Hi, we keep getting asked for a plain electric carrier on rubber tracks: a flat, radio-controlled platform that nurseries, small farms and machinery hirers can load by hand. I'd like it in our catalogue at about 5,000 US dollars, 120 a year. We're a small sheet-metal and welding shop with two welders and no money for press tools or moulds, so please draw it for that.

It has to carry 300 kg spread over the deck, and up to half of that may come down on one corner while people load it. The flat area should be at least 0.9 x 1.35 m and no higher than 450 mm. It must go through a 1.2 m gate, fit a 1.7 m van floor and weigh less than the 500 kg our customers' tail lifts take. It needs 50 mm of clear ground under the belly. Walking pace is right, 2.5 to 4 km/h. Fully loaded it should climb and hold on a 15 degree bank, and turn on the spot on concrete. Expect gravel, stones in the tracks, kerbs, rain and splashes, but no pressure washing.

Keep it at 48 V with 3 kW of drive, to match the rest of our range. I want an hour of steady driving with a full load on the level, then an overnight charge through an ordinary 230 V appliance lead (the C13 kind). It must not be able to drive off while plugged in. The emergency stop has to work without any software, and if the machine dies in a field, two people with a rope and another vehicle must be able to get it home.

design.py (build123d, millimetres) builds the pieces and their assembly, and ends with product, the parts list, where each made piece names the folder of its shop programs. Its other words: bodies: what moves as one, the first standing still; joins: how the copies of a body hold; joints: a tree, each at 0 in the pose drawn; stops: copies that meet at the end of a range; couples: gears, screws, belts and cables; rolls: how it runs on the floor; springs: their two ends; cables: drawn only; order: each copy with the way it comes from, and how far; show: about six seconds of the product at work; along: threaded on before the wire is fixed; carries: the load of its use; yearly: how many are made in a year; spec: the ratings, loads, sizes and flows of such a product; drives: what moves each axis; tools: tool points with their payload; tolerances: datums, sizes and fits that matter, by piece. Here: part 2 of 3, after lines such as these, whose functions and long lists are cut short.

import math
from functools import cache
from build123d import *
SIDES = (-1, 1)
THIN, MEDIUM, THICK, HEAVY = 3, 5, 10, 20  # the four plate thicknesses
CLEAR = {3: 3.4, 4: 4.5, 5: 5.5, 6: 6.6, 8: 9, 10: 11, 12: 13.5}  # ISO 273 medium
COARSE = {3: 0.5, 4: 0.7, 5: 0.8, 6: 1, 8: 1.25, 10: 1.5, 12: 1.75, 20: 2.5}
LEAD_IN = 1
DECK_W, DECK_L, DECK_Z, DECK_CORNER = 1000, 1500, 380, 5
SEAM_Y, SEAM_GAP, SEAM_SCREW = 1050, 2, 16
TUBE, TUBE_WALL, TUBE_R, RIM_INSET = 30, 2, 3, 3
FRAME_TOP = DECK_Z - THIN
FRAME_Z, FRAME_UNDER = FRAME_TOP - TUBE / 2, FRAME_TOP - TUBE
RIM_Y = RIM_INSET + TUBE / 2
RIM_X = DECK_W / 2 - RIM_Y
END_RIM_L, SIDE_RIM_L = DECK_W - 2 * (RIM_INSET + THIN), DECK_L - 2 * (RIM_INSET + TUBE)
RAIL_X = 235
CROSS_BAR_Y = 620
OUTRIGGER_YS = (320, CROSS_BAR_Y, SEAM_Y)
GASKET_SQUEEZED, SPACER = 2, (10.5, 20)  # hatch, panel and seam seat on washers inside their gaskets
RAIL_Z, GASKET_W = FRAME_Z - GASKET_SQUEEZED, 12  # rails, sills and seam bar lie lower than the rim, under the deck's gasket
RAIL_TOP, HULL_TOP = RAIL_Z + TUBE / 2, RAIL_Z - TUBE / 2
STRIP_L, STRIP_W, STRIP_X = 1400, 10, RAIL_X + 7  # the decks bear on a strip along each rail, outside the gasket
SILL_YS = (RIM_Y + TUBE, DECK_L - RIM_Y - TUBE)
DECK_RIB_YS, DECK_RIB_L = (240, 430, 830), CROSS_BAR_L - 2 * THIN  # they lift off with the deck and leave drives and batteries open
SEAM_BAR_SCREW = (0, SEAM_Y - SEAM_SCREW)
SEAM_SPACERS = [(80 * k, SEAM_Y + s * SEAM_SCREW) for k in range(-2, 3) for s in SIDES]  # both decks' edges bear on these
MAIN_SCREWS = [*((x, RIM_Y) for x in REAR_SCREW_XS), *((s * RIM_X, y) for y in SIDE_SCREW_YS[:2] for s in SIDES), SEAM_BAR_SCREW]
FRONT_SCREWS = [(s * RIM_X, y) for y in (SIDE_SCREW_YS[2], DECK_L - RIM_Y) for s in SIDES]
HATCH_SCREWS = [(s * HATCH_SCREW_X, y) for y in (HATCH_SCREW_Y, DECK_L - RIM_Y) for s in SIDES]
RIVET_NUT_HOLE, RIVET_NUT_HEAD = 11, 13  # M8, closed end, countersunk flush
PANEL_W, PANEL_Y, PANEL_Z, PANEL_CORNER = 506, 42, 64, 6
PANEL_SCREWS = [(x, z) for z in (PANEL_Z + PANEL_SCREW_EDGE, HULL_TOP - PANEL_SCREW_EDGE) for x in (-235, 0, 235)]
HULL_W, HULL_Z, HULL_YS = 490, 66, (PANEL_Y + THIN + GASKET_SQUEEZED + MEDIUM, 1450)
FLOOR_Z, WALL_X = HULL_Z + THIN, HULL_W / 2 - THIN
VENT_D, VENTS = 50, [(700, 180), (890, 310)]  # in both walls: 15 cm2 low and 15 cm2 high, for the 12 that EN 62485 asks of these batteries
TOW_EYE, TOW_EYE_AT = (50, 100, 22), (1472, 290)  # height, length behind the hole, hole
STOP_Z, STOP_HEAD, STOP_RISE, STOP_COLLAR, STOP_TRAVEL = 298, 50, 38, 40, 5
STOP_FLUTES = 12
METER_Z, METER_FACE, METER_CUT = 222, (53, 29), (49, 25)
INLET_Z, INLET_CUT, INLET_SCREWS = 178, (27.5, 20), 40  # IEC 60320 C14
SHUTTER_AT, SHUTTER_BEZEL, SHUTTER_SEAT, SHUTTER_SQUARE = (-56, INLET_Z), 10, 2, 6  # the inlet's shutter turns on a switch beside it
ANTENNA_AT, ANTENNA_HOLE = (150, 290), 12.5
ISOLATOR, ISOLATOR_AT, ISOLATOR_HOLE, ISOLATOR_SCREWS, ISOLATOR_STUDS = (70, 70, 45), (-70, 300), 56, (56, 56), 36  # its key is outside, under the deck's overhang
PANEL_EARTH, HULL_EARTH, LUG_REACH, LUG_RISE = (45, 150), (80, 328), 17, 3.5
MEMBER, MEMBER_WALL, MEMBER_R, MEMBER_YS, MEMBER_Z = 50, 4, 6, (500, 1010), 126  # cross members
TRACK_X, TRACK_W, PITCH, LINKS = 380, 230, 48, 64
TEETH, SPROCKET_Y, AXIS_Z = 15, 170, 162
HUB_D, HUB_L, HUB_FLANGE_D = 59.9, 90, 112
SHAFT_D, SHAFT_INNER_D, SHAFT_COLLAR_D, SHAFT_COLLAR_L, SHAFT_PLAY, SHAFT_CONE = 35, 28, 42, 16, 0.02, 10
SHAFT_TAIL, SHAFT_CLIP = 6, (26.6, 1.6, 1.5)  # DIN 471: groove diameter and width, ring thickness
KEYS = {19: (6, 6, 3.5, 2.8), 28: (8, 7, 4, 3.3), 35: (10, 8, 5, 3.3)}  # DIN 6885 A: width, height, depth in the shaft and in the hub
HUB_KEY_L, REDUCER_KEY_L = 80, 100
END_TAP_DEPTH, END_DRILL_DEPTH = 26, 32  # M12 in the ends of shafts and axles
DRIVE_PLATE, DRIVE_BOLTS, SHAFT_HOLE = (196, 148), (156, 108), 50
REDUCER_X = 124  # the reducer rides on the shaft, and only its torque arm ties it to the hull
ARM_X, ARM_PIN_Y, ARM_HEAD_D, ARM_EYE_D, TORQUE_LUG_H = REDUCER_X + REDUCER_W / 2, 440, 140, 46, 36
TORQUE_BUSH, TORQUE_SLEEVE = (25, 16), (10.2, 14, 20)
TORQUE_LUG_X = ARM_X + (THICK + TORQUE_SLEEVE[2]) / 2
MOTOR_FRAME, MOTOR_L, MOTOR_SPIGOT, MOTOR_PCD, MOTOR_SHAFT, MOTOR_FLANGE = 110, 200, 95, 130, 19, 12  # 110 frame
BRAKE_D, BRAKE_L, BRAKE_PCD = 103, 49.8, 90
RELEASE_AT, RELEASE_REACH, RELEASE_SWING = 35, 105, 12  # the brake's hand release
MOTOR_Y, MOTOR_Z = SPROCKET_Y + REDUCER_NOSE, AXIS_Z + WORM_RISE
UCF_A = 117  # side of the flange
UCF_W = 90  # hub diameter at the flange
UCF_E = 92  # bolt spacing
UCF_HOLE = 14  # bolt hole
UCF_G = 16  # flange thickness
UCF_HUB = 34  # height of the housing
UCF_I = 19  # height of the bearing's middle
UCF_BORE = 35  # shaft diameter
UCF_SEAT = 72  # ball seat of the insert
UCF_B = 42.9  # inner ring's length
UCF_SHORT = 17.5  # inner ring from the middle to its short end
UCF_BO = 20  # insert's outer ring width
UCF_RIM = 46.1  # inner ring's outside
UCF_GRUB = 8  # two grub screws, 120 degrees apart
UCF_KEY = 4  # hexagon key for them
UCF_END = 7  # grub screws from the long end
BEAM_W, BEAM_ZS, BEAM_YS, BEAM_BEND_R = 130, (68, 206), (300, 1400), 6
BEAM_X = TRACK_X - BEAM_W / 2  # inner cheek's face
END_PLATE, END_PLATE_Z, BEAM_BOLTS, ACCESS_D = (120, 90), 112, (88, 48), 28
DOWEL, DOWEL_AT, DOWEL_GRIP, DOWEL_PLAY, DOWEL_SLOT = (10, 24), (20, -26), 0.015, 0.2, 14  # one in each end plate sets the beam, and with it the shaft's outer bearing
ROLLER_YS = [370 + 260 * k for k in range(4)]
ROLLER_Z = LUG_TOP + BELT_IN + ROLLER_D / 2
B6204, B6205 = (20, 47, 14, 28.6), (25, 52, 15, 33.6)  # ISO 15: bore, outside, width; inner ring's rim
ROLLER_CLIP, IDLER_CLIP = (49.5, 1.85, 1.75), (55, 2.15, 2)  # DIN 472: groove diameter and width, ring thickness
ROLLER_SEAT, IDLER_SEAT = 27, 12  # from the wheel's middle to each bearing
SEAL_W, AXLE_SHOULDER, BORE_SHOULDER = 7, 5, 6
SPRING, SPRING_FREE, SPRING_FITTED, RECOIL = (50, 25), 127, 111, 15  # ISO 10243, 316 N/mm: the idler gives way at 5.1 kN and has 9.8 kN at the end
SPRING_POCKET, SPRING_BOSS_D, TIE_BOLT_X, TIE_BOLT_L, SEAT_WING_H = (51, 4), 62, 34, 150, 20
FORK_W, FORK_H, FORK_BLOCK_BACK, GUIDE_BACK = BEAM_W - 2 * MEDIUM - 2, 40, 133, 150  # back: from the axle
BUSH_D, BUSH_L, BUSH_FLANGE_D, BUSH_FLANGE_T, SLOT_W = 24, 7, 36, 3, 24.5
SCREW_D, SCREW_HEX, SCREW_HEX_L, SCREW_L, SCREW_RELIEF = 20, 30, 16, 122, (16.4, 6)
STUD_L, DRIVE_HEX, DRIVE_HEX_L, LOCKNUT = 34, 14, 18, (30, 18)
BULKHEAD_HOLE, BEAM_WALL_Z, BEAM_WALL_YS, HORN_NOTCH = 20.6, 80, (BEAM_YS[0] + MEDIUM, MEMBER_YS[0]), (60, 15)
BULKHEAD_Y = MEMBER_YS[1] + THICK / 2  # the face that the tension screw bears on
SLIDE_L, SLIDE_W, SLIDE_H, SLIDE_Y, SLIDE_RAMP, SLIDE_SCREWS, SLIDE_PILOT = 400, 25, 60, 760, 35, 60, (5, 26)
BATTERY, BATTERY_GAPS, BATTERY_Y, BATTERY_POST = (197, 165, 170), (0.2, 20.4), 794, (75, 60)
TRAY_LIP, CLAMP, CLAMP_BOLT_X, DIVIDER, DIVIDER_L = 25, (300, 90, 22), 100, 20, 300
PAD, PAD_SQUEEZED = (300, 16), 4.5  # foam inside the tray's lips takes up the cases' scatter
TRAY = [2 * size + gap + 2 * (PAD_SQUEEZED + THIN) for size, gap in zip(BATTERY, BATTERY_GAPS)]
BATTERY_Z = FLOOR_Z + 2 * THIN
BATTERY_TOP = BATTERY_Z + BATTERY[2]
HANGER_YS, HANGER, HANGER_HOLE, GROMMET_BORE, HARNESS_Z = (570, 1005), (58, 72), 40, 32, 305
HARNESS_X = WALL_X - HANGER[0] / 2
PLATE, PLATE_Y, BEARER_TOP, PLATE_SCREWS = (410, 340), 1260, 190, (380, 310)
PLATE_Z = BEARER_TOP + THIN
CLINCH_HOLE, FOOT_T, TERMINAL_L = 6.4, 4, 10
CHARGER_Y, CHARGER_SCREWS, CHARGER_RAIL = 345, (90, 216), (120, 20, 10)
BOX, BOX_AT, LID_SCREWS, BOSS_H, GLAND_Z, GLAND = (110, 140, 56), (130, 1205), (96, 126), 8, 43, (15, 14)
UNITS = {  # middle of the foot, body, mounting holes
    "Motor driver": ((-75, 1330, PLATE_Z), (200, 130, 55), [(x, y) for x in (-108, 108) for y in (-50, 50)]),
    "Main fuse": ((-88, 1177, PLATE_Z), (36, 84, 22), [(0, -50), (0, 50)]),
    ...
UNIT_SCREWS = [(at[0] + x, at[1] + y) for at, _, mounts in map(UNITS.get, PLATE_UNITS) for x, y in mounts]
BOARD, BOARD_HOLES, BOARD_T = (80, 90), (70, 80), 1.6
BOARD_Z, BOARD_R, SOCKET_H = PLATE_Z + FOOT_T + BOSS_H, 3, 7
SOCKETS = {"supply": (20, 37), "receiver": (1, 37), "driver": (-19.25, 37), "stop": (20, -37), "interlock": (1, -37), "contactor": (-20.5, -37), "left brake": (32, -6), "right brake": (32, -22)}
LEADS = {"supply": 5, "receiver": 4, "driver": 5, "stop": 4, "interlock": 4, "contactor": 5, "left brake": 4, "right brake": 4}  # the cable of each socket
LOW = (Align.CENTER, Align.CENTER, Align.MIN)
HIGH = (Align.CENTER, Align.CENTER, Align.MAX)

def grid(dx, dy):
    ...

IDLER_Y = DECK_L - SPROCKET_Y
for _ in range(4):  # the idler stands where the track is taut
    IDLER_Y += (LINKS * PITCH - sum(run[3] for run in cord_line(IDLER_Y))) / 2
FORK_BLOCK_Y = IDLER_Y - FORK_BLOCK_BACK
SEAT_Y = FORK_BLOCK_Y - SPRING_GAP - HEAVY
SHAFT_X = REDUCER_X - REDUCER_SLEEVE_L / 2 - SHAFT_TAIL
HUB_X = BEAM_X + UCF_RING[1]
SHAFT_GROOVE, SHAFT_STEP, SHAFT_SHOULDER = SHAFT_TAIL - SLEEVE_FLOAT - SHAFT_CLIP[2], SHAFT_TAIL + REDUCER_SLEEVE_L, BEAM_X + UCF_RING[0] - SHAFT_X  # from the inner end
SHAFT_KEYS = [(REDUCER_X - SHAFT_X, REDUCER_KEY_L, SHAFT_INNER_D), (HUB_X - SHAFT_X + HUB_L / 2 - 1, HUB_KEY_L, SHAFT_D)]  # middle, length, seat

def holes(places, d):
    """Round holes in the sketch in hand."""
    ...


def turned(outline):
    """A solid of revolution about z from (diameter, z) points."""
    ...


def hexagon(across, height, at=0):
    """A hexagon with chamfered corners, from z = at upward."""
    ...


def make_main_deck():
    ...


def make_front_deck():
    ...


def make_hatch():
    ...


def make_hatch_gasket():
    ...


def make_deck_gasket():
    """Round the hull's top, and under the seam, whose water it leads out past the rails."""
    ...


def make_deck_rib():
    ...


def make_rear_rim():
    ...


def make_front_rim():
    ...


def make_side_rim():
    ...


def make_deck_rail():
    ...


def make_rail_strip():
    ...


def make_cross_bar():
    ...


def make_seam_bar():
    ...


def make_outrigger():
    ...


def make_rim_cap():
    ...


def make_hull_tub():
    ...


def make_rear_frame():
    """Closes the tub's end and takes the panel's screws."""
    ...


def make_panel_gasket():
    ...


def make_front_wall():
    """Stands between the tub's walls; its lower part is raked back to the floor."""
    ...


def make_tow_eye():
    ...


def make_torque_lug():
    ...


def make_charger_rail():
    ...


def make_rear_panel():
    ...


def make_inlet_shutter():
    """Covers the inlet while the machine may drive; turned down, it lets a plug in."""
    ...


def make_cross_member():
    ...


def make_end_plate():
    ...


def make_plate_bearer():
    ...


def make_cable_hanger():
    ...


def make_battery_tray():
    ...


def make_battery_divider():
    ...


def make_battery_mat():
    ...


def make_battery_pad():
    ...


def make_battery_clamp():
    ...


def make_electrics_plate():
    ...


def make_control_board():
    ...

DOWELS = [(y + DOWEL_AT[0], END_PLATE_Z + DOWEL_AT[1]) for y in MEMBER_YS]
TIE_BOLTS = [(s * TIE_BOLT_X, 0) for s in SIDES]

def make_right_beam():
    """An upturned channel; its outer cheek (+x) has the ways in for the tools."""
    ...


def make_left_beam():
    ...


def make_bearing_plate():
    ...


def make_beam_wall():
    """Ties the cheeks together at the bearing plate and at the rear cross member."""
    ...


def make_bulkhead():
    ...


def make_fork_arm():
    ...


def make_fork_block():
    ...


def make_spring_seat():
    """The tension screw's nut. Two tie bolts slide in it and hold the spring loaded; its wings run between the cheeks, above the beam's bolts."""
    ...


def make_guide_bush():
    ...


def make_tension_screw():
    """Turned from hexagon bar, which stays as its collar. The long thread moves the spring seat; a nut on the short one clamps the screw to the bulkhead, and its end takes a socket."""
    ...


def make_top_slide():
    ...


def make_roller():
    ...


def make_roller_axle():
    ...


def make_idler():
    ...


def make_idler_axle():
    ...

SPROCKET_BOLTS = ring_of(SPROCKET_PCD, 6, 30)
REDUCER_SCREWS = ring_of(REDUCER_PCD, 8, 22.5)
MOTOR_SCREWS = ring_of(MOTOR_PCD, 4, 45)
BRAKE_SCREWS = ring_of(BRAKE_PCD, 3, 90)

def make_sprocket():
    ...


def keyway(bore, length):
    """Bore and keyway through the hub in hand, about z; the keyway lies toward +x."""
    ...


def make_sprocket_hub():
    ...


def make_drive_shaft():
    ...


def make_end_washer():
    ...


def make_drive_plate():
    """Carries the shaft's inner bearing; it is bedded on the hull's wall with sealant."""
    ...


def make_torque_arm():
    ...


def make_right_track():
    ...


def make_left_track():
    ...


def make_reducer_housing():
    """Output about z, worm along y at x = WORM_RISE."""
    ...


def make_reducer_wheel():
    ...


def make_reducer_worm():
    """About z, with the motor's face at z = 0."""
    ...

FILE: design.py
def make_motor_stator():
    """Flange face on z = 0, tail along +z, terminal box toward +x."""
    with BuildPart() as stator:
        with BuildSketch():
            RectangleRounded(MOTOR_FRAME, MOTOR_FRAME, 8)
            holes(MOTOR_SCREWS, CLEAR[8])
        extrude(amount=MOTOR_FLANGE)
        with BuildSketch() as section:
            Rectangle(MOTOR_FRAME, MOTOR_FRAME)
            chamfer(section.vertices(), 31)
        extrude(amount=MOTOR_L)
        Cylinder(MOTOR_SPIGOT / 2, 3, align=HIGH)
        with Locations((MOTOR_FRAME / 2 + 13, 0, 60)):
            Box(26, 48, 60)
        with Locations((0, 0, 40)):
            Cylinder(32.5, 122, align=LOW, mode=Mode.SUBTRACT)
        Cylinder(10.1, 3 * MOTOR_L, mode=Mode.SUBTRACT)
        with Locations(*[(x, y, MOTOR_L) for x, y in BRAKE_SCREWS]):
            Cylinder(2.5, 14, align=HIGH, mode=Mode.SUBTRACT)  # M5
    return stator.part


def make_motor_rotor():
    """With the keys of its two shaft ends."""
    with BuildPart() as rotor:
        with Locations((0, 0, -40)):
            Cylinder(MOTOR_SHAFT / 2, MOTOR_L + 70, align=LOW)
        Cylinder(10, MOTOR_L + 7, align=LOW)
        with Locations((0, 0, 41)):
            Cylinder(32, 120, align=LOW)
        with Locations((MOTOR_SHAFT / 2 - 0.5, 0, -23), (MOTOR_SHAFT / 2 - 0.5, 0, MOTOR_L + 18)):
            Box(6, 6, 22)
    return rotor.part


def make_brake_body():
    """Flange, spacer sleeves, armature and coil."""
    with BuildPart() as body:
        Cylinder(BRAKE_D / 2, BRAKE_L, align=LOW)
        chamfer(body.edges().group_by(Axis.Z)[-1], 1.5)
        with Locations((0, 0, 7)):
            Cylinder(BRAKE_D, 7.6, align=LOW, mode=Mode.SUBTRACT)
        with Locations(*BRAKE_SCREWS):
            Cylinder(4.5, BRAKE_L / 2, align=LOW)
            Hole(2.65)
        Hole(16)
        with Locations(*[Plane((s * BRAKE_D / 2, 0, RELEASE_AT), z_dir=(s, 0, 0)) for s in SIDES]):
            Hole(3.1, 5)  # the hand release pivots here
    return body.part


def make_brake_release():
    """A stirrup on two pivots, with its handle toward -y. Pulled back, it lifts the armature and latches."""
    with BuildPart() as release:
        with BuildSketch(Plane.XY.offset(RELEASE_AT)):
            Circle(BRAKE_D / 2 + 6.5)
            Circle(BRAKE_D / 2 + 3.5, mode=Mode.SUBTRACT)
            with Locations((0, 7)):
                Rectangle(2 * BRAKE_D, BRAKE_D, align=(Align.CENTER, Align.MIN), mode=Mode.SUBTRACT)
        extrude(amount=7, both=True)
        with Locations(*[Plane((s * (BRAKE_D / 2 + 5), 0, RELEASE_AT), z_dir=(s, 0, 0)) for s in SIDES]):
            Cylinder(3, 9.8, align=HIGH)
        with Locations(Plane((0, -RELEASE_REACH, RELEASE_AT), z_dir=(0, 1, 0))):
            Cylinder(4, RELEASE_REACH - BRAKE_D / 2 - 5, align=LOW)
            Cylinder(8, 22, align=LOW)
    return release.part


def make_brake_disc():
    with BuildPart() as disc:
        with Locations((0, 0, 7.3)):
            Cylinder(38, 7, align=LOW)
            Cylinder(15, 20, align=LOW)
        keyway(MOTOR_SHAFT, 2 * BRAKE_L)
    return disc.part


def make_flange_bearing_housing():
    with BuildPart() as housing:
        with BuildSketch():
            RectangleRounded(UCF_A, UCF_A, (UCF_A - UCF_E) / 2)
        extrude(amount=UCF_G)
        fillet(housing.edges().group_by(Axis.Z)[-1], 1.5)
        with Locations((0, 0, UCF_G)):
            Cone(UCF_W / 2 - 0.5, 0.46 * UCF_W, UCF_HUB - UCF_G, align=(Align.CENTER, Align.CENTER, Align.MIN))
        with Locations(Pos(0, 0, (UCF_G + UCF_HUB) / 2 + 1) * Rot(0, 0, -90) * Rot(0, 90, 0)):  # the grease nipple
            Cylinder(3.5, UCF_W / 2 + 4, align=(Align.CENTER, Align.CENTER, Align.MIN))
            Cylinder(2.2, UCF_W / 2 + 8, align=(Align.CENTER, Align.CENTER, Align.MIN))
        with Locations((0, 0, UCF_I)):
            Sphere(UCF_SEAT / 2 + 0.05, mode=Mode.SUBTRACT)  # the insert swivels in this seat
        with Locations((0, 0, UCF_I / 2)):
            Box(UCF_SEAT + 0.1, UCF_BO + 0.6, UCF_I, mode=Mode.SUBTRACT)  # the insert goes in here, turned on edge
        Cylinder(0.42 * UCF_A, 0.7 * UCF_G, mode=Mode.SUBTRACT)  # the back is hollow
        with GridLocations(UCF_E, UCF_E, 2, 2):
            Cylinder(UCF_HOLE / 2, 3 * UCF_G, mode=Mode.SUBTRACT)
    return housing.part


def make_flange_bearing_outer_ring():
    with BuildPart() as ring:
        Sphere(UCF_SEAT / 2)
        Cylinder(UCF_SEAT, UCF_BO, mode=Mode.INTERSECT)
        Cylinder(UCF_RIM / 2 + 0.05, UCF_BO, mode=Mode.SUBTRACT)
        with Locations((0, 0, -UCF_BO / 2), (0, 0, UCF_BO / 2)):
            Cylinder(0.2 * UCF_RIM + 0.3 * UCF_SEAT, 2.4, mode=Mode.SUBTRACT)  # the seals lie a little deep
    return Pos(0, 0, UCF_I) * ring.part


def make_flange_bearing_inner_ring():
    with BuildPart() as ring:
        Cylinder(UCF_RIM / 2, UCF_B, align=(Align.CENTER, Align.CENTER, Align.MIN))
        chamfer(ring.edges().filter_by(GeomType.CIRCLE), 0.6)
        Cylinder(UCF_BORE / 2, 3 * UCF_B, mode=Mode.SUBTRACT)
        for turn in (-100, 20):
            side = Pos(0, 0, UCF_B - UCF_END) * Rot(0, 0, turn) * Pos(UCF_RIM / 2, 0, 0) * Rot(0, 90, 0)
            with Locations(side):
                Cylinder(UCF_GRUB / 2, 1.6, mode=Mode.SUBTRACT)  # a grub screw, just under the surface
            with BuildSketch(Plane(side)):
                RegularPolygon(UCF_KEY / math.sqrt(3), 6)
            extrude(amount=-3, mode=Mode.SUBTRACT)
    return Pos(0, 0, UCF_I - UCF_SHORT) * ring.part


def sleeve(bore, outside, height, at=0):
    with BuildPart() as piece:
        with BuildSketch(Plane.XY.offset(at)):
            Circle(outside / 2)
            Circle(bore / 2, mode=Mode.SUBTRACT)
        extrude(amount=height)
    return piece.part


def make_inner_ring(bearing):
    return sleeve(bearing[0], bearing[3], bearing[2])


def make_outer_ring(bearing):
    return sleeve(bearing[3] + 0.1, bearing[1], bearing[2])


def make_lip_seal(bearing):
    bore, outside = bearing[:2]
    return turned([(outside, 0), (outside, SEAL_W), (bore + 1, SEAL_W), (bore, 2.5), (bore, 1.5), (bore + 5, 1), (bore + 5, 5), (outside - 4, 5), (outside - 4, 0)])


def make_circlip(groove, width, thickness):
    """Sprung into its groove."""
    with BuildPart() as clip:
        with BuildSketch():
            Circle(groove / 2)
            Circle(groove / 2 - width, mode=Mode.SUBTRACT)
            Rectangle(0.15 * groove, groove, align=(Align.CENTER, Align.MAX), mode=Mode.SUBTRACT)
        extrude(amount=thickness)
    return clip.part


def make_shaft_circlip():
    """Sprung into its groove."""
    with BuildPart() as clip:
        with BuildSketch():
            Circle(SHAFT_CLIP[0] / 2 + 3.2)
            Circle(SHAFT_CLIP[0] / 2, mode=Mode.SUBTRACT)
            Rectangle(3, SHAFT_D, align=(Align.CENTER, Align.MAX), mode=Mode.SUBTRACT)
        extrude(amount=SHAFT_CLIP[2])
    return clip.part


def make_key(length, seat):
    """Along z, its floor on x = 0."""
    with BuildPart() as key:
        with BuildSketch(Plane.YZ):
            SlotOverall(length, KEYS[seat][0], rotation=90)
        extrude(amount=KEYS[seat][1])
    return key.part


def make_vent():
    """A louvred plug. Its flange lies on z = 0, x is up, and four tongues snap behind the wall."""
    shank, bore = VENT_D - 0.4, VENT_D - 3.4
    with BuildPart() as vent:
        add(turned([(bore, 3), (VENT_D + 6, 3), (VENT_D + 8, 0), (shank, 0), (shank, -THIN - 0.1), (VENT_D + 1, -THIN - 0.1), (shank - 1, -9), (bore, -9)]))
        with PolarLocations(bore / 2, 4, 45):
            Box(10, 24, 10, align=HIGH, mode=Mode.SUBTRACT)
        with BuildSketch(Plane.XZ):
            with Locations(*[(6 * k, 1.5) for k in range(-3, 4)]):
                Polygon((-2.5, 1.5), (0.5, -1.5), (2.5, -1.5), (-0.5, 1.5), align=None)
        slats = extrude(amount=VENT_D / 2, both=True, mode=Mode.PRIVATE)
        add(slats & Cylinder(VENT_D / 2, 10, mode=Mode.PRIVATE))
    return vent.part


# ---------------------------------------------------------------- bought: fasteners

def make_hex_bolt(d, length, across, head, flange=None):
    with BuildPart() as bolt:
        Cylinder(d / 2, length, align=HIGH)
        chamfer(bolt.edges().group_by(Axis.Z)[0], 0.6)
        add(hexagon(across, head))
        if flange:
            add(turned([(0, 0), (flange, 0), (flange, 0.15 * d), (across - 1, 0.35 * d), (0, 0.35 * d)]))
    return bolt.part


def make_screw(d, length, head, height, crown, key):
    """A socket or recessed screw; crown is the radius that rounds its head."""
    with BuildPart() as screw:
        Cylinder(head / 2, height, align=LOW)
        fillet(screw.edges().group_by(Axis.Z)[-1], crown)
        Cylinder(d / 2, length, align=HIGH)
        with BuildSketch(Plane.XY.offset(height)):
            RegularPolygon(key / 2, 6, major_radius=False)
        extrude(amount=-0.55 * height, mode=Mode.SUBTRACT)
    return screw.part


def make_inlet_screw():
    with BuildPart() as screw:
        add(turned([(0, 0), (6.7, 0), (3, -1.85), (3, -12), (0, -12)]))
        with BuildSketch():
            RegularPolygon(1, 6, major_radius=False)
        extrude(amount=-1.2, mode=Mode.SUBTRACT)
    return screw.part


def make_nut(d, across, height, flange=None):
    with BuildPart() as nut:
        add(hexagon(across, height))
        if flange:
            add(turned([(0, 0), (flange, 0), (flange, 0.15 * d), (across - 1, 0.35 * d), (0, 0.35 * d)]))
        Hole(d / 2)
    return nut.part


def make_lock_nut(d, across, hexagon_height, height):
    """With a nylon insert in its collar."""
    with BuildPart() as nut:
        add(hexagon(across, hexagon_height))
        with Locations((0, 0, hexagon_height)):
            Cone(0.47 * across, 0.4 * across, height - hexagon_height, align=LOW)
        Hole(d / 2)
    return nut.part


def make_rivet_nut():
    # Flush with z = 0, without the bulge that setting raises under the tube's wall
    return turned([(9, 0), (RIVET_NUT_HEAD, 0), (RIVET_NUT_HOLE, -1), (RIVET_NUT_HOLE, -22), (0, -22), (0, -20.5), (8, -20.5), (8, -5), (9, -5)])


def make_clinch_nut():
    return turned([(5, -0.9), (CLINCH_HOLE, -0.9), (CLINCH_HOLE, 0), (8.7, 0), (8.7, 2), (5, 2)])


def make_dowel():
    with BuildPart() as dowel:
        Cylinder((DOWEL[0] + DOWEL_GRIP) / 2, DOWEL[1], align=LOW)  # m6
        chamfer(dowel.edges().filter_by(GeomType.CIRCLE), 1)
    return dowel.part


def make_earth_stud():
    return turned([(0, 0), (12, 0), (12, 1), (4.5, 1), (4.5, 2), (5, 2), (5, 11.5), (4, 12), (0, 12)])


def make_earth_lug():
    """Lies on the stud's flange, its barrel toward +x."""
    with BuildPart() as lug:
        with BuildSketch(Plane.XY.offset(1)):
            Circle(5)
            Rectangle(LUG_REACH, 4, align=(Align.MIN, Align.CENTER))
            Circle(2.65, mode=Mode.SUBTRACT)
        extrude(amount=1.5)
        with Locations(Plane((LUG_REACH, 0, LUG_RISE), z_dir=(1, 0, 0))):
            Cylinder(2.4, 8, align=HIGH)
    return lug.part


# ---------------------------------------------------------------- bought: electrics

def make_battery():
    with BuildPart() as battery:
        with BuildSketch():
            RectangleRounded(*BATTERY[:2], 6)
        extrude(amount=BATTERY[2])
        with Locations(*[(s * BATTERY_POST[0], BATTERY_POST[1], BATTERY[2]) for s in SIDES]):
            Cylinder(8, 10, align=LOW)
            Cylinder(5, 14, align=LOW)
        with BuildSketch(Plane.XZ):  # carrying handle
            with Locations((0, BATTERY[2])):
                RectangleRounded(120, 56, 12)
                RectangleRounded(108, 46, 7, mode=Mode.SUBTRACT)
        extrude(amount=10, both=True)
    return battery.part


def make_unit(name, studs=(), sockets=()):
    """A cased unit on its mounting foot. studs and sockets: (place, outward way) of power terminals and keyed plugs."""
    _, size, mounts = UNITS[name]
    with BuildPart() as unit:
        with BuildSketch():
            RectangleRounded(max(size[0], 2 * max(x for x, _ in mounts) + 14), max(size[1], 2 * max(y for _, y in mounts) + 14), 4)
            holes(mounts, CLEAR[5])
        extrude(amount=FOOT_T)
        with BuildSketch():
            RectangleRounded(*size[:2], 3)
        extrude(amount=size[2])
        for at, way in studs:
            with Locations(Plane(at, z_dir=way)):
                Cylinder(8, 2 * TERMINAL_L)
        for at, way in sockets:
            with Locations(Plane(at, z_dir=way)):
                Box(10, 10, 2 * TERMINAL_L)
        if name == "Motor driver":
            with Locations((0, 0, size[2])):
                with GridLocations(0, 12, 1, 10):
                    Box(size[0] - 10, 3, 10, align=LOW)  # cooling fins
    return unit.part


LEFT, RIGHT, BACK, AHEAD, UP = (-1, 0, 0), (1, 0, 0), (0, -1, 0), (0, 1, 0), (0, 0, 1)
STUDS = {
    "Motor driver": {"plus": ((51, -57, 55), UP), "minus": ((-43, -65, 36), BACK), "right phases": ((-65, -65, 36), BACK), "left phases": ((-87, -65, 36), BACK)},
    "Main fuse": {"in": ((0, -25, 22), UP), "out": ((0, 25, 22), UP)},
    "Contactor": {"in": ((-14, 0, 55), UP), "out": ((14, 0, 55), UP)},
}
PLUGS = {
    "Motor driver": {"left hall": ((100, 5, 46), RIGHT), "right hall": ((100, 25, 46), RIGHT), "command": ((100, -20, 46), RIGHT)},
    "Contactor": {"coil": ((15, -25, GLAND_Z), BACK)},
    "Precharge resistor": {"in": ((-18, 0, 16), UP), "out": ((18, 0, 16), UP)},
    "Fuse block": {name: ((x, y, 30), UP) for name, (x, y) in zip(("control feed", "meter", "charge feed", "charger", "converter", "return"), [(x, y) for x in (-11, 11) for y in (-18, 0, 18)])},
    "Converter": {"in": ((-20, 0, 32), UP), "out": ((20, 0, 32), UP)},
    "Radio receiver": {"serial": ((0, -10, 18), UP), "antenna": ((0, 10, 18), UP)},
    "Charger": {"output": ((-28, -100, 45), BACK), "mains": ((-7, -100, 45), BACK), "interlock": ((25, -100, 45), BACK)},
}


def gland_of(name):
    """Where a socket's cable passes the control box's wall, and the way out."""
    x, y = SOCKETS[name]
    return ((BOX[0] / 2, y, GLAND_Z), RIGHT) if "brake" in name else ((x, math.copysign(BOX[1] / 2, y), GLAND_Z), AHEAD if y > 0 else BACK)


def make_control_box():
    """With bosses for board and lid, and a gland for each cable."""
    with BuildPart() as box:
        add(make_unit("Control box"))
        with BuildSketch(Plane.XY.offset(FOOT_T)):
            Rectangle(BOX[0] - 2 * THIN, BOX[1] - 2 * THIN)
            holes(grid(*LID_SCREWS), 12)
        extrude(amount=BOX[2], mode=Mode.SUBTRACT)
        with Locations(*[(x, y, FOOT_T) for x, y in grid(*BOARD_HOLES)]):
            Cylinder(3.5, BOSS_H, align=LOW)
            Cylinder(1.5, BOSS_H, align=LOW, mode=Mode.SUBTRACT)  # M3
        with Locations(*[(x, y, BOX[2]) for x, y in grid(*LID_SCREWS)]):
            Hole(2, 10)  # M4
        for name, d in LEADS.items():
            at, way = gland_of(name)
            with Locations(Plane(at, z_dir=way)):
                Cylinder(GLAND[0] / 2, GLAND[1], align=LOW)
                Cylinder(d / 2 + 0.1, 2 * GLAND[1], mode=Mode.SUBTRACT)
    return box.part


def make_control_box_lid():
    """Its seal is moulded in."""
    with BuildPart() as lid:
        with BuildSketch():
            RectangleRounded(*BOX[:2], 3)
            holes(grid(*LID_SCREWS), CLEAR[4])
        extrude(amount=FOOT_T)
    return lid.part


def make_isolator():
    """Its sealed face lies behind the wall on z = 0, and its boss stands through."""
    with BuildPart() as isolator:
        with BuildSketch():
            RectangleRounded(*ISOLATOR[:2], 5)
        extrude(amount=-ISOLATOR[2])
        Cylinder(ISOLATOR_HOLE / 2 - 0.5, 2 * THIN, align=LOW)
        with Locations(*grid(*ISOLATOR_SCREWS)):
            Hole(2.5, 12)  # M5
        with Locations(*[(0, s * ISOLATOR_STUDS / 2, -ISOLATOR[2]) for s in SIDES]):
            Cylinder(8, TERMINAL_L, align=HIGH)
        add(Pos(0, 0, 2 * THIN) * isolator_spindle(0.2), mode=Mode.SUBTRACT)
    return isolator.part


def isolator_spindle(play=0):
    """Below the key, with the cam that works the contacts."""
    return turned([(0, 0), (12 + play, 0), (12 + play, play / 2 - 8), (24 + play, play / 2 - 8), (24 + play, -16 - play / 2), (0, -16 - play / 2)])


def make_isolator_key():
    with BuildPart() as key:
        Cylinder(22, 6, align=LOW)
        Box(50, 12, 24, align=LOW)
        fillet(key.edges().group_by(Axis.Z)[-1], 3)
        add(isolator_spindle())
    return key.part


def make_antenna():
    with BuildPart() as antenna:
        Cylinder(23, 15, align=LOW)
        fillet(antenna.edges().group_by(Axis.Z)[-1], 8)
        Cylinder(6, 14, align=HIGH)  # M12
    return antenna.part


def make_grommet():
    return turned([(GROMMET_BORE, -3), (46, -3), (46, 0), (HANGER_HOLE, 0), (HANGER_HOLE, THIN), (46, THIN), (46, THIN + 3), (GROMMET_BORE, THIN + 3)])


def make_stop_body():
    with BuildPart() as body:
        Cylinder(STOP_COLLAR / 2, 16, align=LOW)
        fillet(body.edges().group_by(Axis.Z)[-1], 2)
        Cylinder(11, 13, align=HIGH)  # M22 x 1.5
        with Locations((0, 0, 16)):
            Cylinder(14.15, 2 * STOP_TRAVEL + 8, mode=Mode.SUBTRACT)
    return body.part


def make_stop_head():
    with BuildPart() as head:
        with Locations((0, 0, STOP_RISE)):
            Cylinder(STOP_HEAD / 2, 15, align=HIGH)
        fillet(head.edges().group_by(Axis.Z)[-1], 4)
        chamfer(head.edges().group_by(Axis.Z)[0], 3)
        with PolarLocations(STOP_HEAD / 2 + 5, STOP_FLUTES):
            Cylinder(5.8, STOP_RISE, align=LOW, mode=Mode.SUBTRACT)  # grip for the twist that releases it
        with Locations((0, 0, STOP_RISE - 1)):
            Cylinder(14, STOP_RISE - 14, align=HIGH)
    return head.part


def make_stop_contacts():
    with BuildPart() as contacts:
        with Locations((0, 0, -13)):
            Box(29.5, 29.5, 6, align=HIGH)
            with GridLocations(0, 10, 1, 2):
                Box(38, 9.7, 34, align=HIGH)
    return contacts.part


def shutter_spindle(play=0):
    """Inside the switch's bezel, with the cam that works the contacts."""
    return turned([(0, 0), (10 + play, 0), (10 + play, play / 2 - 3), (18 + play, play / 2 - 3), (18 + play, -8 - play / 2), (0, -8 - play / 2)])


def make_shutter_switch_body():
    with BuildPart() as body:
        Cylinder(15, SHUTTER_BEZEL, align=LOW)
        Cylinder(11, 13, align=HIGH)  # M22 x 1.5
        add(Pos(0, 0, SHUTTER_BEZEL) * shutter_spindle(0.2), mode=Mode.SUBTRACT)
    return body.part


def make_shutter_switch_spindle():
    """The shutter sits on its collar, round the square."""
    top = SHUTTER_SEAT + THIN - 0.2
    with BuildPart() as spindle:
        add(shutter_spindle())
        Cylinder(8, SHUTTER_SEAT, align=LOW)
        Box(SHUTTER_SQUARE, SHUTTER_SQUARE, top, align=LOW)
        with Locations((0, 0, top)):
            Cylinder(2, top + 6, align=HIGH, mode=Mode.SUBTRACT)  # M4
    return spindle.part


def make_meter():
    with BuildPart() as meter:
        with BuildSketch():
            RectangleRounded(*METER_FACE, 1.5)
        extrude(amount=2.5)
        with BuildSketch():
            RectangleRounded(METER_CUT[0] - 0.4, METER_CUT[1] - 0.4, 1.2)
        extrude(amount=-18)
        with Locations((0, 1, 2.5)):
            Box(40, 12, 3, mode=Mode.SUBTRACT)
        add(make_meter_display(), mode=Mode.SUBTRACT)
        with Locations((2, -10, 2.5), (13, -10, 2.5)):
            Box(7, 3.5, 1.2)  # keys
        with BuildSketch(Plane.XZ):  # snaps behind the panel
            for s in SIDES:
                Polygon(*[(s * (METER_CUT[0] / 2 + x), -THIN - z) for x, z in ((-0.5, 0.1), (0.6, 0.1), (-0.5, 7))][::-s], align=None)
        extrude(amount=4, both=True)
    return meter.part


def make_meter_display():
    with BuildPart() as display:
        with Locations((0, 1, 0.5)):
            Box(43, 15, 1, align=LOW)  # held behind the bezel
    return display.part


def make_charging_inlet():
    with BuildPart() as inlet:
        with BuildSketch():
            RectangleRounded(31, 24, 2)
            with GridLocations(INLET_SCREWS, 0, 2, 1):
                Circle(5)
            make_hull()
        extrude(amount=3)
        with BuildSketch():
            RectangleRounded(INLET_CUT[0] - 0.4, INLET_CUT[1] - 0.4, 2.3)
        extrude(amount=-16)
        with BuildSketch(Plane.XY.offset(3)):
            Polygon((-12.3, -8.3), (12.3, -8.3), (12.3, 3.3), (7.3, 8.3), (-7.3, 8.3), (-12.3, 3.3), align=None)
        extrude(amount=-16.5, mode=Mode.SUBTRACT)
        with Locations((-7, -2, -14), (7, -2, -14), (0, 2, -14)):
            Box(2, 4, 15.5, align=LOW)
            Box(0.8, 6.3, 10, align=HIGH)
        with Locations(*[(s * INLET_SCREWS / 2, 0, 3) for s in SIDES]):
            CounterSinkHole(CLEAR[3] / 2, 3.35, counter_sink_angle=90)
    return inlet.part


# ---------------------------------------------------------------- places

def across(way, x, y, z):
    """The piece's z along +x or -x, its x upward."""
    return Plane((x, y, z), (0, 0, 1), (way, 0, 0)).location


def along(way, x, y, z):
    """The piece's z along +y or -y, its x upward."""
    return Plane((x, y, z), (0, 0, 1), (0, way, 0)).location


def upright(y, x=0, z=0):
    """A plate across the vehicle, its back at y, its face to the rear."""
    return Plane((x, y, z), (1, 0, 0), (0, -1, 0)).location


def sideways(x, y, z):
    """A plate along the vehicle, from x to the right."""
    return Plane((x, y, z), (0, 1, 0), (1, 0, 0)).location


ROLLERS = [(s * TRACK_X, y, ROLLER_Z) for s in SIDES for y in ROLLER_YS]
IDLERS = [(s * TRACK_X, IDLER_Y, AXIS_Z) for s in SIDES]
GUIDES = [(x, y - GUIDE_BACK, z) for x, y, z in IDLERS]
MOTORS = [along(1, s * REDUCER_X, MOTOR_Y, MOTOR_Z) for s in SIDES]
BATTERIES = [Pos(a * (BATTERY[0] + BATTERY_GAPS[0]) / 2, BATTERY_Y + b * (BATTERY[1] + BATTERY_GAPS[1]) / 2, BATTERY_Z) * Rot(0, 0, 90 - 90 * b) for a, b in ((-1, 1), (1, 1), (1, -1), (-1, -1))]
HANGERS = [upright(y, s * HARNESS_X, HARNESS_Z) for s in SIDES for y in HANGER_YS]
RIVET_NUTS = [*((*at, RAIL_TOP if at == SEAM_BAR_SCREW else FRAME_TOP) for at in MAIN_SCREWS + FRONT_SCREWS + HATCH_SCREWS[2:]), *((x, PLATE_Y + y, BEARER_TOP) for x, y in grid(*PLATE_SCREWS))]
ISOLATOR_FACE = along(1, ISOLATOR_AT[0], HULL_YS[1] - THIN, ISOLATOR_AT[1])
EARTHS = [along(1, HULL_EARTH[0], HULL_YS[0], HULL_EARTH[1]) * Rot(0, 0, 180), along(1, PANEL_EARTH[0], PANEL_Y + THIN, PANEL_EARTH[1])]
BEARINGS = [across(way * s, s * x, SPROCKET_Y, AXIS_Z) for x, way in ((BEAM_X, 1), (WALL_X - THICK, -1)) for s in SIDES]  # the outer two, then the inner two
ARM_PINS = [across(s, s * (ARM_X + THICK / 2), ARM_PIN_Y, MEMBER_Z) for s in SIDES]


def both_ends(wheels, offset):
    return [across(way, x + way * offset, y, z) for x, y, z in wheels for way in SIDES]


def on_axis(x):
    return [across(s, s * x, SPROCKET_Y, AXIS_Z) for s in SIDES]


def pair(x, y, z, t):
    """A plate of thickness t on each side, from x outward."""
    return [sideways(s * (x + t / 2) - t / 2, y, z) for s in SIDES]


def copies(places, piece):
    return [place * piece for place in places]


def unit(name):
    return Pos(UNITS[name][0]) * make_unit(name, STUDS.get(name, {}).values(), PLUGS.get(name, {}).values())


if __name__ == "__main__":
    m12x25 = make_hex_bolt(12, 25, 16, 11.5, 26.6)
    m10x30 = make_hex_bolt(10, 30, 16, 6.4)
    m8x20 = make_screw(8, 20, 14, 4.4, 3.7, 5)
    m5x12 = make_screw(5, 12, 9.5, 2.75, 2.3, 3)
    m5x10 = make_screw(5, 10, 9.5, 3.7, 1.9, 3)
    spacer = sleeve(*SPACER, GASKET_SQUEEZED)
    m8x25 = make_screw(8, 25, 13, 8, 0.8, 6)
    lengthwise = Rot(0, 0, 90)
    assembly = Compound(children=[
        Pos(0, 0, HULL_Z) * make_hull_tub(),  # Hull tub-1
        upright(HULL_YS[0]) * make_rear_frame(),  # Rear frame-1
        upright(HULL_YS[1]) * make_front_wall(),  # Front wall-1
        *copies(pair(HULL_W / 2, *TOW_EYE_AT, THICK), make_tow_eye()),  # Tow eye
        *copies([across(s, s * HULL_W / 2, y, z) for s in SIDES for y, z in VENTS], make_vent()),  # Vent
        *copies([Pos(0, y, MEMBER_Z) for y in MEMBER_YS], make_cross_member()),  # Cross member
        *copies([sideways(s * (BEAM_X - HEAVY / 2) - HEAVY / 2, y, END_PLATE_Z) for s in SIDES for y in MEMBER_YS], make_end_plate()),  # End plate
        *copies([across(-s, s * (BEAM_X + MEDIUM + LEAD_IN), y, z) for s in SIDES for y, z in DOWELS], make_dowel()),  # Beam dowel
        *copies([place * Rot(0, 0, 180) for place in pair(TORQUE_LUG_X, ARM_PIN_Y, MEMBER_Z, THICK)], make_torque_lug()),  # Torque lug
        *copies([Pos(0, CHARGER_Y + s * CHARGER_SCREWS[1] / 2, FLOOR_Z + CHARGER_RAIL[2] / 2) for s in SIDES], make_charger_rail()),  # Charger rail
        *copies([Pos(0, PLATE_Y + s * PLATE_SCREWS[1] / 2, BEARER_TOP - TUBE / 2) for s in SIDES], make_plate_bearer()),  # Plate bearer
        *copies(HANGERS, make_cable_hanger()),  # Cable hanger
        *copies(HANGERS, make_grommet()),  # Grommet
        Pos(0, BATTERY_Y, FLOOR_Z) * make_battery_tray(),  # Battery tray-1
        Pos(0, BATTERY_Y, FLOOR_Z + THIN + DIVIDER / 2) * make_battery_divider(),  # Battery divider-1
        Pos(0, RIM_Y, FRAME_Z) * make_rear_rim(),  # Rear rim-1
        Pos(0, DECK_L - RIM_Y, FRAME_Z) * make_front_rim(),  # Front rim-1
        *copies([Pos(s * RIM_X, DECK_L / 2, FRAME_Z) * lengthwise for s in SIDES], make_side_rim()),  # Side rim
        *copies([Pos(s * RAIL_X, DECK_L / 2, RAIL_Z) * lengthwise for s in SIDES], make_deck_rail()),  # Deck rail
        *copies([Pos(s * STRIP_X, DECK_L / 2, FRAME_TOP - GASKET_SQUEEZED / 2) * lengthwise for s in SIDES], make_rail_strip()),  # Rail strip
        *copies([Pos(0, CROSS_BAR_Y, FRAME_Z), *(Pos(0, y, RAIL_Z) for y in SILL_YS)], make_cross_bar()),  # Cross bar
        Pos(0, SEAM_Y, RAIL_Z) * make_seam_bar(),  # Seam bar-1
        *copies([Pos(s * (RIM_X + RAIL_X) / 2, y, FRAME_Z) for s in SIDES for y in OUTRIGGER_YS], make_outrigger()),  # Outrigger
        *copies([across(s, s * END_RIM_L / 2, y, FRAME_Z) for y in (RIM_Y, DECK_L - RIM_Y) for s in SIDES], make_rim_cap()),  # Rim cap
        *copies([Pos(*at) for at in RIVET_NUTS] + [Pos(x, y, DECK_Z) for x, y in HATCH_SCREWS[:2]], make_rivet_nut()),  # Rivet nut
        Pos(0, 0, RAIL_TOP) * make_deck_gasket(),  # Deck gasket-1
        *copies([Pos(x, y, RAIL_TOP) for x, y in SEAM_SPACERS], spacer),  # Seam spacer
        Pos(0, 0, FRAME_TOP) * make_main_deck(),  # Main deck-1
        *copies([Pos(0, y, FRAME_Z) for y in DECK_RIB_YS], make_deck_rib()),  # Deck rib
        Pos(0, 0, FRAME_TOP) * make_front_deck(),  # Front deck-1
        Pos(0, 0, DECK_Z) * make_hatch_gasket(),  # Hatch gasket-1
        *copies([Pos(x, y, DECK_Z) for x, y in HATCH_SCREWS], spacer),  # Hatch spacer
        Pos(0, 0, DECK_Z + GASKET_SQUEEZED) * make_hatch(),  # Hatch-1
        *copies([Pos(x, y, DECK_Z) for x, y in MAIN_SCREWS + FRONT_SCREWS], m8x20),  # Deck screw
        *copies([Pos(x, y, DECK_Z + GASKET_SQUEEZED + THIN) for x, y in HATCH_SCREWS], m8x20),  # Hatch screw
        upright(PANEL_Y + THIN) * make_rear_panel(),  # Rear panel-1
        upright(PANEL_Y + 2 * THIN) * make_panel_gasket(),  # Panel gasket-1
        *copies([along(1, x, PANEL_Y + THIN, z) for x, z in PANEL_SCREWS], spacer),  # Panel spacer
        *copies([upright(PANEL_Y, x, z) for x, z in PANEL_SCREWS], m5x12),  # Panel screw
        upright(PANEL_Y, 0, STOP_Z) * make_stop_body(),  # Emergency stop button body-1
        upright(PANEL_Y, 0, STOP_Z) * make_stop_head(),  # Emergency stop button head-1
        upright(PANEL_Y, 0, STOP_Z) * sleeve(22, 29, 6, -THIN - 6),  # Emergency stop button nut-1
        upright(PANEL_Y, 0, STOP_Z) * make_stop_contacts(),  # Emergency stop button contacts-1

        upright(PANEL_Y, 0, METER_Z) * make_meter(),  # Charge meter-1
        upright(PANEL_Y, 0, METER_Z) * make_meter_display(),  # Meter display-1
        upright(PANEL_Y, 0, INLET_Z) * make_charging_inlet(),  # Charging inlet-1
        *copies([upright(PANEL_Y - 3, s * INLET_SCREWS / 2, INLET_Z) for s in SIDES], make_inlet_screw()),  # Inlet screw
        *copies([along(1, s * INLET_SCREWS / 2, PANEL_Y + THIN, INLET_Z) for s in SIDES], make_lock_nut(3, 5.5, 2.4, 4)),  # Inlet nut
        upright(PANEL_Y, *SHUTTER_AT) * make_shutter_switch_body(),  # Shutter switch body-1
        upright(PANEL_Y - SHUTTER_BEZEL, *SHUTTER_AT) * make_shutter_switch_spindle(),  # Shutter switch spindle-1
        upright(PANEL_Y, *SHUTTER_AT) * sleeve(22, 29, 6, -THIN - 6),  # Shutter switch nut-1
        upright(PANEL_Y, *SHUTTER_AT) * make_stop_contacts(),  # Shutter switch contacts-1
        upright(PANEL_Y - SHUTTER_BEZEL - SHUTTER_SEAT, *SHUTTER_AT) * make_inlet_shutter(),  # Inlet shutter-1
        upright(PANEL_Y - SHUTTER_BEZEL - SHUTTER_SEAT - THIN, *SHUTTER_AT) * make_screw(4, 10, 8, 3.1, 1.6, 2.5),  # Shutter screw-1
        *copies(EARTHS, make_earth_stud()),  # Earth stud
        *copies(EARTHS, make_earth_lug()),  # Earth lug
        *copies([stud * Pos(0, 0, 2.5) for stud in EARTHS], make_lock_nut(5, 8, 4.7, 6.2)),  # Earth nut
        Pos(-TRACK_X, 0, 0) * make_left_track(),  # Left track-1
        Pos(TRACK_X, 0, 0) * make_right_track(),  # Right track-1
        Pos(-TRACK_X, 0, 0) * make_left_beam(),  # Left beam-1
        Pos(TRACK_X, 0, 0) * make_right_beam(),  # Right beam-1
        *copies([across(s, s * (BEAM_X + MEDIUM), y + a, END_PLATE_Z + b) for s in SIDES for y in MEMBER_YS for a, b in grid(*BEAM_BOLTS)], m12x25),  # Beam bolt
        *copies(pair(BEAM_X - THICK, SPROCKET_Y, AXIS_Z, THICK), make_bearing_plate()),  # Bearing plate
        *copies([upright(BULKHEAD_Y, s * TRACK_X, AXIS_Z) for s in SIDES], make_bulkhead()),  # Bulkhead
        *copies([upright(y + MEDIUM / 2, s * TRACK_X, AXIS_Z) for s in SIDES for y in BEAM_WALL_YS], make_beam_wall()),  # Beam wall
        *copies([Pos(s * TRACK_X, SLIDE_Y, BEAM_ZS[1]) * lengthwise for s in SIDES], make_top_slide()),  # Top slide
        *copies([Pos(s * TRACK_X, SLIDE_Y + k * SLIDE_SCREWS, BEAM_ZS[1] - MEDIUM) * Rot(180, 0, 0) for s in SIDES for k in (-1, 0, 1)], make_screw(6.3, 25, 12, 5.2, 2, 4)),  # Slide screw
        *copies([across(1, *at) for at in ROLLERS], make_roller()),  # Roller
        *copies([across(1, *at) for at in ROLLERS], make_roller_axle()),  # Roller axle
        *copies(both_ends(ROLLERS, ROLLER_SEAT), make_inner_ring(B6204)),  # Roller bearing inner ring
        *copies(both_ends(ROLLERS, ROLLER_SEAT), make_outer_ring(B6204)),  # Roller bearing outer ring
        *copies(both_ends(ROLLERS, ROLLER_SEAT + B6204[2] + ROLLER_CLIP[1] - ROLLER_CLIP[2]), make_circlip(ROLLER_CLIP[0], 4.4, ROLLER_CLIP[2])),  # Roller circlip
        *copies(both_ends(ROLLERS, ROLLER_SEAT + B6204[2] + ROLLER_CLIP[1]), make_lip_seal(B6204)),  # Roller seal
        *copies(both_ends(ROLLERS, BEAM_W / 2), m12x25),  # Roller bolt
        *copies([across(1, *at) for at in IDLERS], make_idler()),  # Idler
        *copies([across(1, *at) for at in IDLERS], make_idler_axle()),  # Idler axle
        *copies(both_ends(IDLERS, IDLER_SEAT), make_inner_ring(B6205)),  # Idler bearing inner ring
        *copies(both_ends(IDLERS, IDLER_SEAT), make_outer_ring(B6205)),  # Idler bearing outer ring
        *copies(both_ends(IDLERS, IDLER_SEAT + B6205[2] + IDLER_CLIP[1] - IDLER_CLIP[2]), make_circlip(IDLER_CLIP[0], 4.7, IDLER_CLIP[2])),  # Idler circlip
        *copies(both_ends(IDLERS, IDLER_SEAT + B6205[2] + IDLER_CLIP[1]), make_lip_seal(B6205)),  # Idler seal
        *copies([sideways(x + way * (FORK_W - THICK) / 2, y, z) for x, y, z in IDLERS for way in SIDES], make_fork_arm()),  # Fork arm
        *copies([upright(FORK_BLOCK_Y + HEAVY, s * TRACK_X, AXIS_Z) for s in SIDES], make_fork_block()),  # Fork block
        *copies([along(1, s * TRACK_X, SEAT_Y + HEAVY - SPRING_POCKET[1], AXIS_Z) for s in SIDES], sleeve(SPRING[1], SPRING[0], SPRING_FITTED)),  # Recoil spring
        *copies([upright(SEAT_Y, s * TRACK_X, AXIS_Z) * Rot(0, 180, 0) for s in SIDES], make_spring_seat()),  # Spring seat
        *copies([upright(SEAT_Y, s * TRACK_X + x, AXIS_Z) for s in SIDES for x, _ in TIE_BOLTS], make_screw(10, TIE_BOLT_L, 16, 10, 1, 8)),  # Tie bolt
        *copies([along(1, s * TRACK_X + x, FORK_BLOCK_Y + HEAVY, AXIS_Z) for s in SIDES for x, _ in TIE_BOLTS], make_nut(10, 16, 5)),  # Tie nut
        *copies(both_ends(IDLERS + GUIDES, FORK_W / 2), make_guide_bush()),  # Guide bush
        *copies(both_ends(IDLERS, FORK_W / 2 + BUSH_L + BUSH_FLANGE_T), make_hex_bolt(12, 40, 16, 11.5, 26.6)),  # Idler bolt
        *copies(both_ends(GUIDES, FORK_W / 2 + BUSH_L + BUSH_FLANGE_T), m12x25),  # Guide bolt
        *copies([along(1, s * TRACK_X, BULKHEAD_Y, AXIS_Z) for s in SIDES], make_tension_screw()),  # Tension screw
        *copies([along(-1, s * TRACK_X, BULKHEAD_Y - THICK, AXIS_Z) for s in SIDES], make_nut(SCREW_D, *LOCKNUT)),  # Locknut
        *copies([across(1, s * TRACK_X, SPROCKET_Y, AXIS_Z) for s in SIDES], make_sprocket()),  # Sprocket
        *copies(on_axis(HUB_X), make_sprocket_hub()),  # Sprocket hub
        *copies([place * Pos(x, y) for place in on_axis(TRACK_X + HEAVY / 2) for x, y in SPROCKET_BOLTS], m10x30),  # Sprocket bolt
        *copies(on_axis(SHAFT_X), make_drive_shaft()),  # Drive shaft
        *copies(on_axis(SHAFT_X + SHAFT_GROOVE), make_shaft_circlip()),  # Shaft circlip
        *copies([place * Pos(SHAFT_INNER_D / 2 - KEYS[SHAFT_INNER_D][2], 0, SHAFT_KEYS[0][0]) for place in on_axis(SHAFT_X)], make_key(REDUCER_KEY_L, SHAFT_INNER_D)),  # Reducer key
        *copies([place * Pos(SHAFT_D / 2 - KEYS[SHAFT_D][2], 0, SHAFT_KEYS[1][0]) for place in on_axis(SHAFT_X)], make_key(HUB_KEY_L, SHAFT_D)),  # Hub key
        *copies(on_axis(HUB_X + HUB_L), make_end_washer()),  # End washer
        *copies(on_axis(HUB_X + HUB_L + THICK), m12x25),  # Hub bolt
        *copies(BEARINGS, make_flange_bearing_housing()),  # Flange bearing housing
        *copies(BEARINGS, make_flange_bearing_outer_ring()),  # Flange bearing outer ring
        *copies(BEARINGS, make_flange_bearing_inner_ring()),  # Flange bearing inner ring
        *copies([place * Pos(x, y, UCF_G) for place in BEARINGS for x, y in grid(UCF_E, UCF_E)], make_hex_bolt(12, 30, 18, 7.5)),  # Bearing bolt
        *copies(pair(WALL_X - THICK, SPROCKET_Y, AXIS_Z, THICK), make_drive_plate()),  # Drive plate
        *copies([across(-s, s * (WALL_X - THICK), SPROCKET_Y + a, AXIS_Z + b) for s in SIDES for a, b in grid(*DRIVE_BOLTS)], m10x30),  # Drive bolt
        *copies([across(s, s * HULL_W / 2, SPROCKET_Y + a, AXIS_Z + b) for s in SIDES for a, b in grid(*DRIVE_BOLTS)], make_nut(10, 15, 10, 21.8)),  # Drive nut
        *copies([across(-1, s * REDUCER_X, SPROCKET_Y, AXIS_Z) for s in SIDES], make_reducer_housing()),  # Reducer housing
        *copies(on_axis(REDUCER_X), make_reducer_wheel()),  # Reducer wheel
        *copies(MOTORS, make_reducer_worm()),  # Reducer worm
        *copies(pair(ARM_X, SPROCKET_Y, AXIS_Z, THICK), make_torque_arm()),  # Torque arm
        *copies([place * Pos(x, y) for place in on_axis(ARM_X + THICK) for x, y in REDUCER_SCREWS], make_screw(8, 20, 13, 8, 0.8, 6)),  # Reducer screw
        *copies(ARM_PINS, sleeve(TORQUE_SLEEVE[1], *TORQUE_BUSH, -TORQUE_BUSH[1] / 2)),  # Torque bush
        *copies(ARM_PINS, sleeve(*TORQUE_SLEEVE, -TORQUE_SLEEVE[2] / 2)),  # Torque bush sleeve
        *copies([across(-s, s * (TORQUE_LUG_X - TORQUE_SLEEVE[2]), ARM_PIN_Y, MEMBER_Z) for s in SIDES], make_hex_bolt(10, 35, 15, 9.7, 22.3)),  # Torque bolt
        *copies(MOTORS, make_motor_stator()),  # Motor stator
        *copies(MOTORS, make_motor_rotor()),  # Motor rotor
        *copies([motor * Pos(x, y, MOTOR_FLANGE) for motor in MOTORS for x, y in MOTOR_SCREWS], m8x25),  # Motor screw
        *copies([motor * Pos(0, 0, MOTOR_L) for motor in MOTORS], make_brake_body()),  # Brake body
        *copies([motor * Pos(0, 0, MOTOR_L) for motor in MOTORS], make_brake_disc()),  # Brake disc
        *copies([motor * Pos(0, 0, MOTOR_L) * Rot(0, 0, 90 - 90 * s) for s, motor in zip(SIDES, MOTORS)], make_brake_release()),  # Brake release
        *copies([motor * Pos(x, y, MOTOR_L + BRAKE_L) for motor in MOTORS for x, y in BRAKE_SCREWS], make_screw(5, 60, 8.5, 5, 0.5, 4)),  # Brake screw
        *copies([Pos(0, BATTERY_Y + s * (BATTERY[1] + BATTERY_GAPS[1]) / 2, FLOOR_Z + THIN) for s in SIDES], make_battery_mat()),  # Battery mat
        *copies([Pos(0, BATTERY_Y) * Rot(0, 0, 90 * k) * upright(TRAY[1 - k % 2] / 2 - THIN, 0, FLOOR_Z + TRAY_LIP - PAD[1] / 2 - 1) for k in range(4)], make_battery_pad()),  # Battery pad
        *copies(BATTERIES, make_battery()),  # Battery
        Pos(0, BATTERY_Y, BATTERY_TOP) * make_battery_clamp(),  # Battery clamp-1
        *copies([Pos(s * CLAMP_BOLT_X, BATTERY_Y, BATTERY_TOP + THIN) for s in SIDES], sleeve(8.4, 16, 1.6)),  # Clamp washer
        *copies([Pos(s * CLAMP_BOLT_X, BATTERY_Y, BATTERY_TOP + THIN + 1.6) for s in SIDES], make_hex_bolt(8, 170, 13, 5.3)),  # Clamp bolt
        Pos(0, 0, BEARER_TOP) * make_electrics_plate(),  # Electrics plate-1
        *copies([Pos(x, PLATE_Y + y, PLATE_Z) for x, y in grid(*PLATE_SCREWS)], m8x20),  # Plate screw
        *copies([Pos(x, y, BEARER_TOP) * Rot(180, 0, 0) for x, y in UNIT_SCREWS], make_clinch_nut()),  # Clinch nut
        *copies([Pos(x, y, PLATE_Z + FOOT_T) for x, y in UNIT_SCREWS], m5x10),  # Unit screw
        unit("Motor driver"),  # Motor driver-1
        unit("Main fuse"),  # Main fuse-1
        ISOLATOR_FACE * make_isolator(),  # Isolator-1
        ISOLATOR_FACE * Pos(0, 0, 2 * THIN) * make_isolator_key(),  # Isolator key-1
        *copies([ISOLATOR_FACE * Pos(x, y, THIN) for x, y in grid(*ISOLATOR_SCREWS)], m5x12),  # Isolator screw
        unit("Charger"),  # Charger-1
        *copies([Pos(UNITS["Charger"][0]) * Pos(x, y, FOOT_T) for x, y in grid(*CHARGER_SCREWS)], m5x12),  # Charger screw
        unit("Precharge resistor"),  # Precharge resistor-1
        unit("Contactor"),  # Contactor-1
        unit("Fuse block"),  # Fuse block-1
        unit("Converter"),  # Converter-1
        unit("Radio receiver"),  # Radio receiver-1
        Pos(*BOX_AT, PLATE_Z) * make_control_box(),  # Control box-1
        Pos(*BOX_AT, BOARD_Z) * make_control_board(),  # Control board-1
        *copies([Pos(*BOX_AT) * Pos(x, y, BOARD_Z + BOARD_T) for x, y in grid(*BOARD_HOLES)], make_screw(3, 6, 5.6, 2.4, 1.2, 2)),  # Board screw
        Pos(*BOX_AT, PLATE_Z + BOX[2]) * make_control_box_lid(),  # Control box lid-1
        *copies([Pos(*BOX_AT) * Pos(x, y, PLATE_Z + BOX[2] + FOOT_T) for x, y in grid(*LID_SCREWS)], make_screw(4, 12, 8, 3.1, 1.6, 2.5)),  # Lid screw
        along(1, ANTENNA_AT[0], HULL_YS[1], ANTENNA_AT[1]) * make_antenna(),  # Antenna-1
        along(-1, ANTENNA_AT[0], HULL_YS[1] - THIN, ANTENNA_AT[1]) * make_nut(12, 18, 6),  # Antenna nut-1
    ])


# ---------------------------------------------------------------- the product

S235, S355 = "mild steel S235", "structural steel S355"
GREEN, BLACK, ZINC = "#2fb784 paint", "black paint", "zinc steel"
HANDS = ("left", "right")


def made(name, material=S235, finish=GREEN, **more):
    return {name: {"folder": name.lower().replace(" ", "_"), "material": material, "finish": finish, **more}}


def bought(name, sold_as, material=None, finish=None, grams=None, **more):
    words = {"bought": sold_as, "material": material, "finish": finish, "grams": grams, **more}
    return {name: {k: v for k, v in words.items() if v is not None}}


def thread(male, d, start, end, pitch=None):
    return {"male": male, "d": d, "pitch": pitch or COARSE[d], "from": list(start), "to": list(end)}


def locked(name, sold_as, d, length, grams, standard, grade="8.8", lock="thread lock"):
    """A zinc-plated screw that comes with its lock: adhesive, or nylon where it lies near ABS or is often undone."""
    return bought(name, f"{sold_as} M{d} x {length}, class {grade}, zinc plated, {standard}, {lock}", f"steel, class {grade}", ZINC, grams, threads=[thread(True, d, (0, 0, -COARSE[d]), (0, 0, -length))])


def tapped(d, places, z0, z1):
    return [thread(False, d, (x, y, z0), (x, y, z1)) for x, y in places]


def tapped_ends(*ends):
    return [thread(False, 12, (0, 0, z), (0, 0, z - math.copysign(END_TAP_DEPTH, z))) for z in ends]


def names(piece, count, group=0):
    """The copies of a piece that belong to one side or one wheel."""
    return [f"{piece}-{group * count + k + 1}" for k in range(count)]


def put(which, way, travel, **more):
    return {"put": [which] if isinstance(which, str) else which, "from": list(way), "travel": travel, **more}


def first(which):
    return {"put": [which]}


DOWN = (0, 0, -1)
TRACK_NAME = "rubber track 230 x 48 x 64, steel cores and cord"
REDUCER_NAME = "worm gear reducer size 075, ratio 20, hollow shaft 28, oil filled"
MOTOR_NAME = "brushless motor 48 V 1500 W, 1500 rpm, 9.5 N m, 110 frame, with Hall encoder"
BRAKE_NAME = "spring-applied brake 8 N m, 24 V, bore 19, 103 x 49.8, flange, with latching hand release"
UCF_NAME = "flanged bearing unit UCF207, shaft 35, bolts 92 apart"
ROLLER_BEARING_NAME, IDLER_BEARING_NAME = "sealed ball bearing 6204-2RS C3, 20 x 47 x 14", "sealed ball bearing 6205-2RS C3, 25 x 52 x 15"
BUSH_NAME = "bonded rubber bush 10 x 25 x 20 with steel sleeve"
BOX_NAME = "enclosure IP66, 110 x 140 x 60, clear lid with seal, eight cable glands"
STOP_NAME = "emergency stop button 22 mm, 50 mm head, twist release, 2 NC"
METER_NAME = "battery charge meter 48 V, LCD, snap-in"
SHUTTER_SWITCH_NAME = "rotary cam switch for a 22 mm hole, two positions 90 degrees apart, 2 NO closing past the middle, IP65, 6 mm square spindle"
NYLON = "nylon locking patch"
ISOLATOR_NAME = "battery isolator switch 48 V 275 A with detents, panel mount, IP66"

pieces = {
    **made("Hull tub"),
    **made("Rear frame", threads=tapped(5, PANEL_SCREWS, MEDIUM, 0)),
    **made("Front wall"),
    **made("Tow eye"),
    **made("Torque lug", S355, threads=tapped(10, [(0, 0)], THICK, 0)),
    **made("Charger rail", threads=tapped(5, [(s * CHARGER_SCREWS[0] / 2, 0) for s in SIDES], CHARGER_RAIL[2] / 2, -CHARGER_RAIL[2] / 2)),
    **made("Cross member", S355),
    **made("End plate", threads=tapped(12, grid(*BEAM_BOLTS), HEAVY, 0)),
    **made("Plate bearer"),
    **made("Cable hanger"),
    **made("Battery tray"),
    **made("Battery divider", threads=tapped(8, [(s * CLAMP_BOLT_X, 0) for s in SIDES], DIVIDER / 2, -DIVIDER / 2)),
    **made("Rear rim", S355),
    **made("Front rim", S355),
    **made("Side rim"),
    **made("Deck rail"),
    **made("Rail strip"),
    **made("Cross bar"),
    **made("Seam bar"),
    **made("Outrigger"),
    **made("Rim cap"),
    **made("Main deck"),
    **made("Deck rib"),
    **made("Deck gasket", "foam", "black foam"),
    **made("Front deck"),
    **made("Hatch"),
    **made("Hatch gasket", "foam", "black foam"),
    **made("Rear panel"),
    **made("Inlet shutter"),
    **made("Panel gasket", "foam", "black foam"),
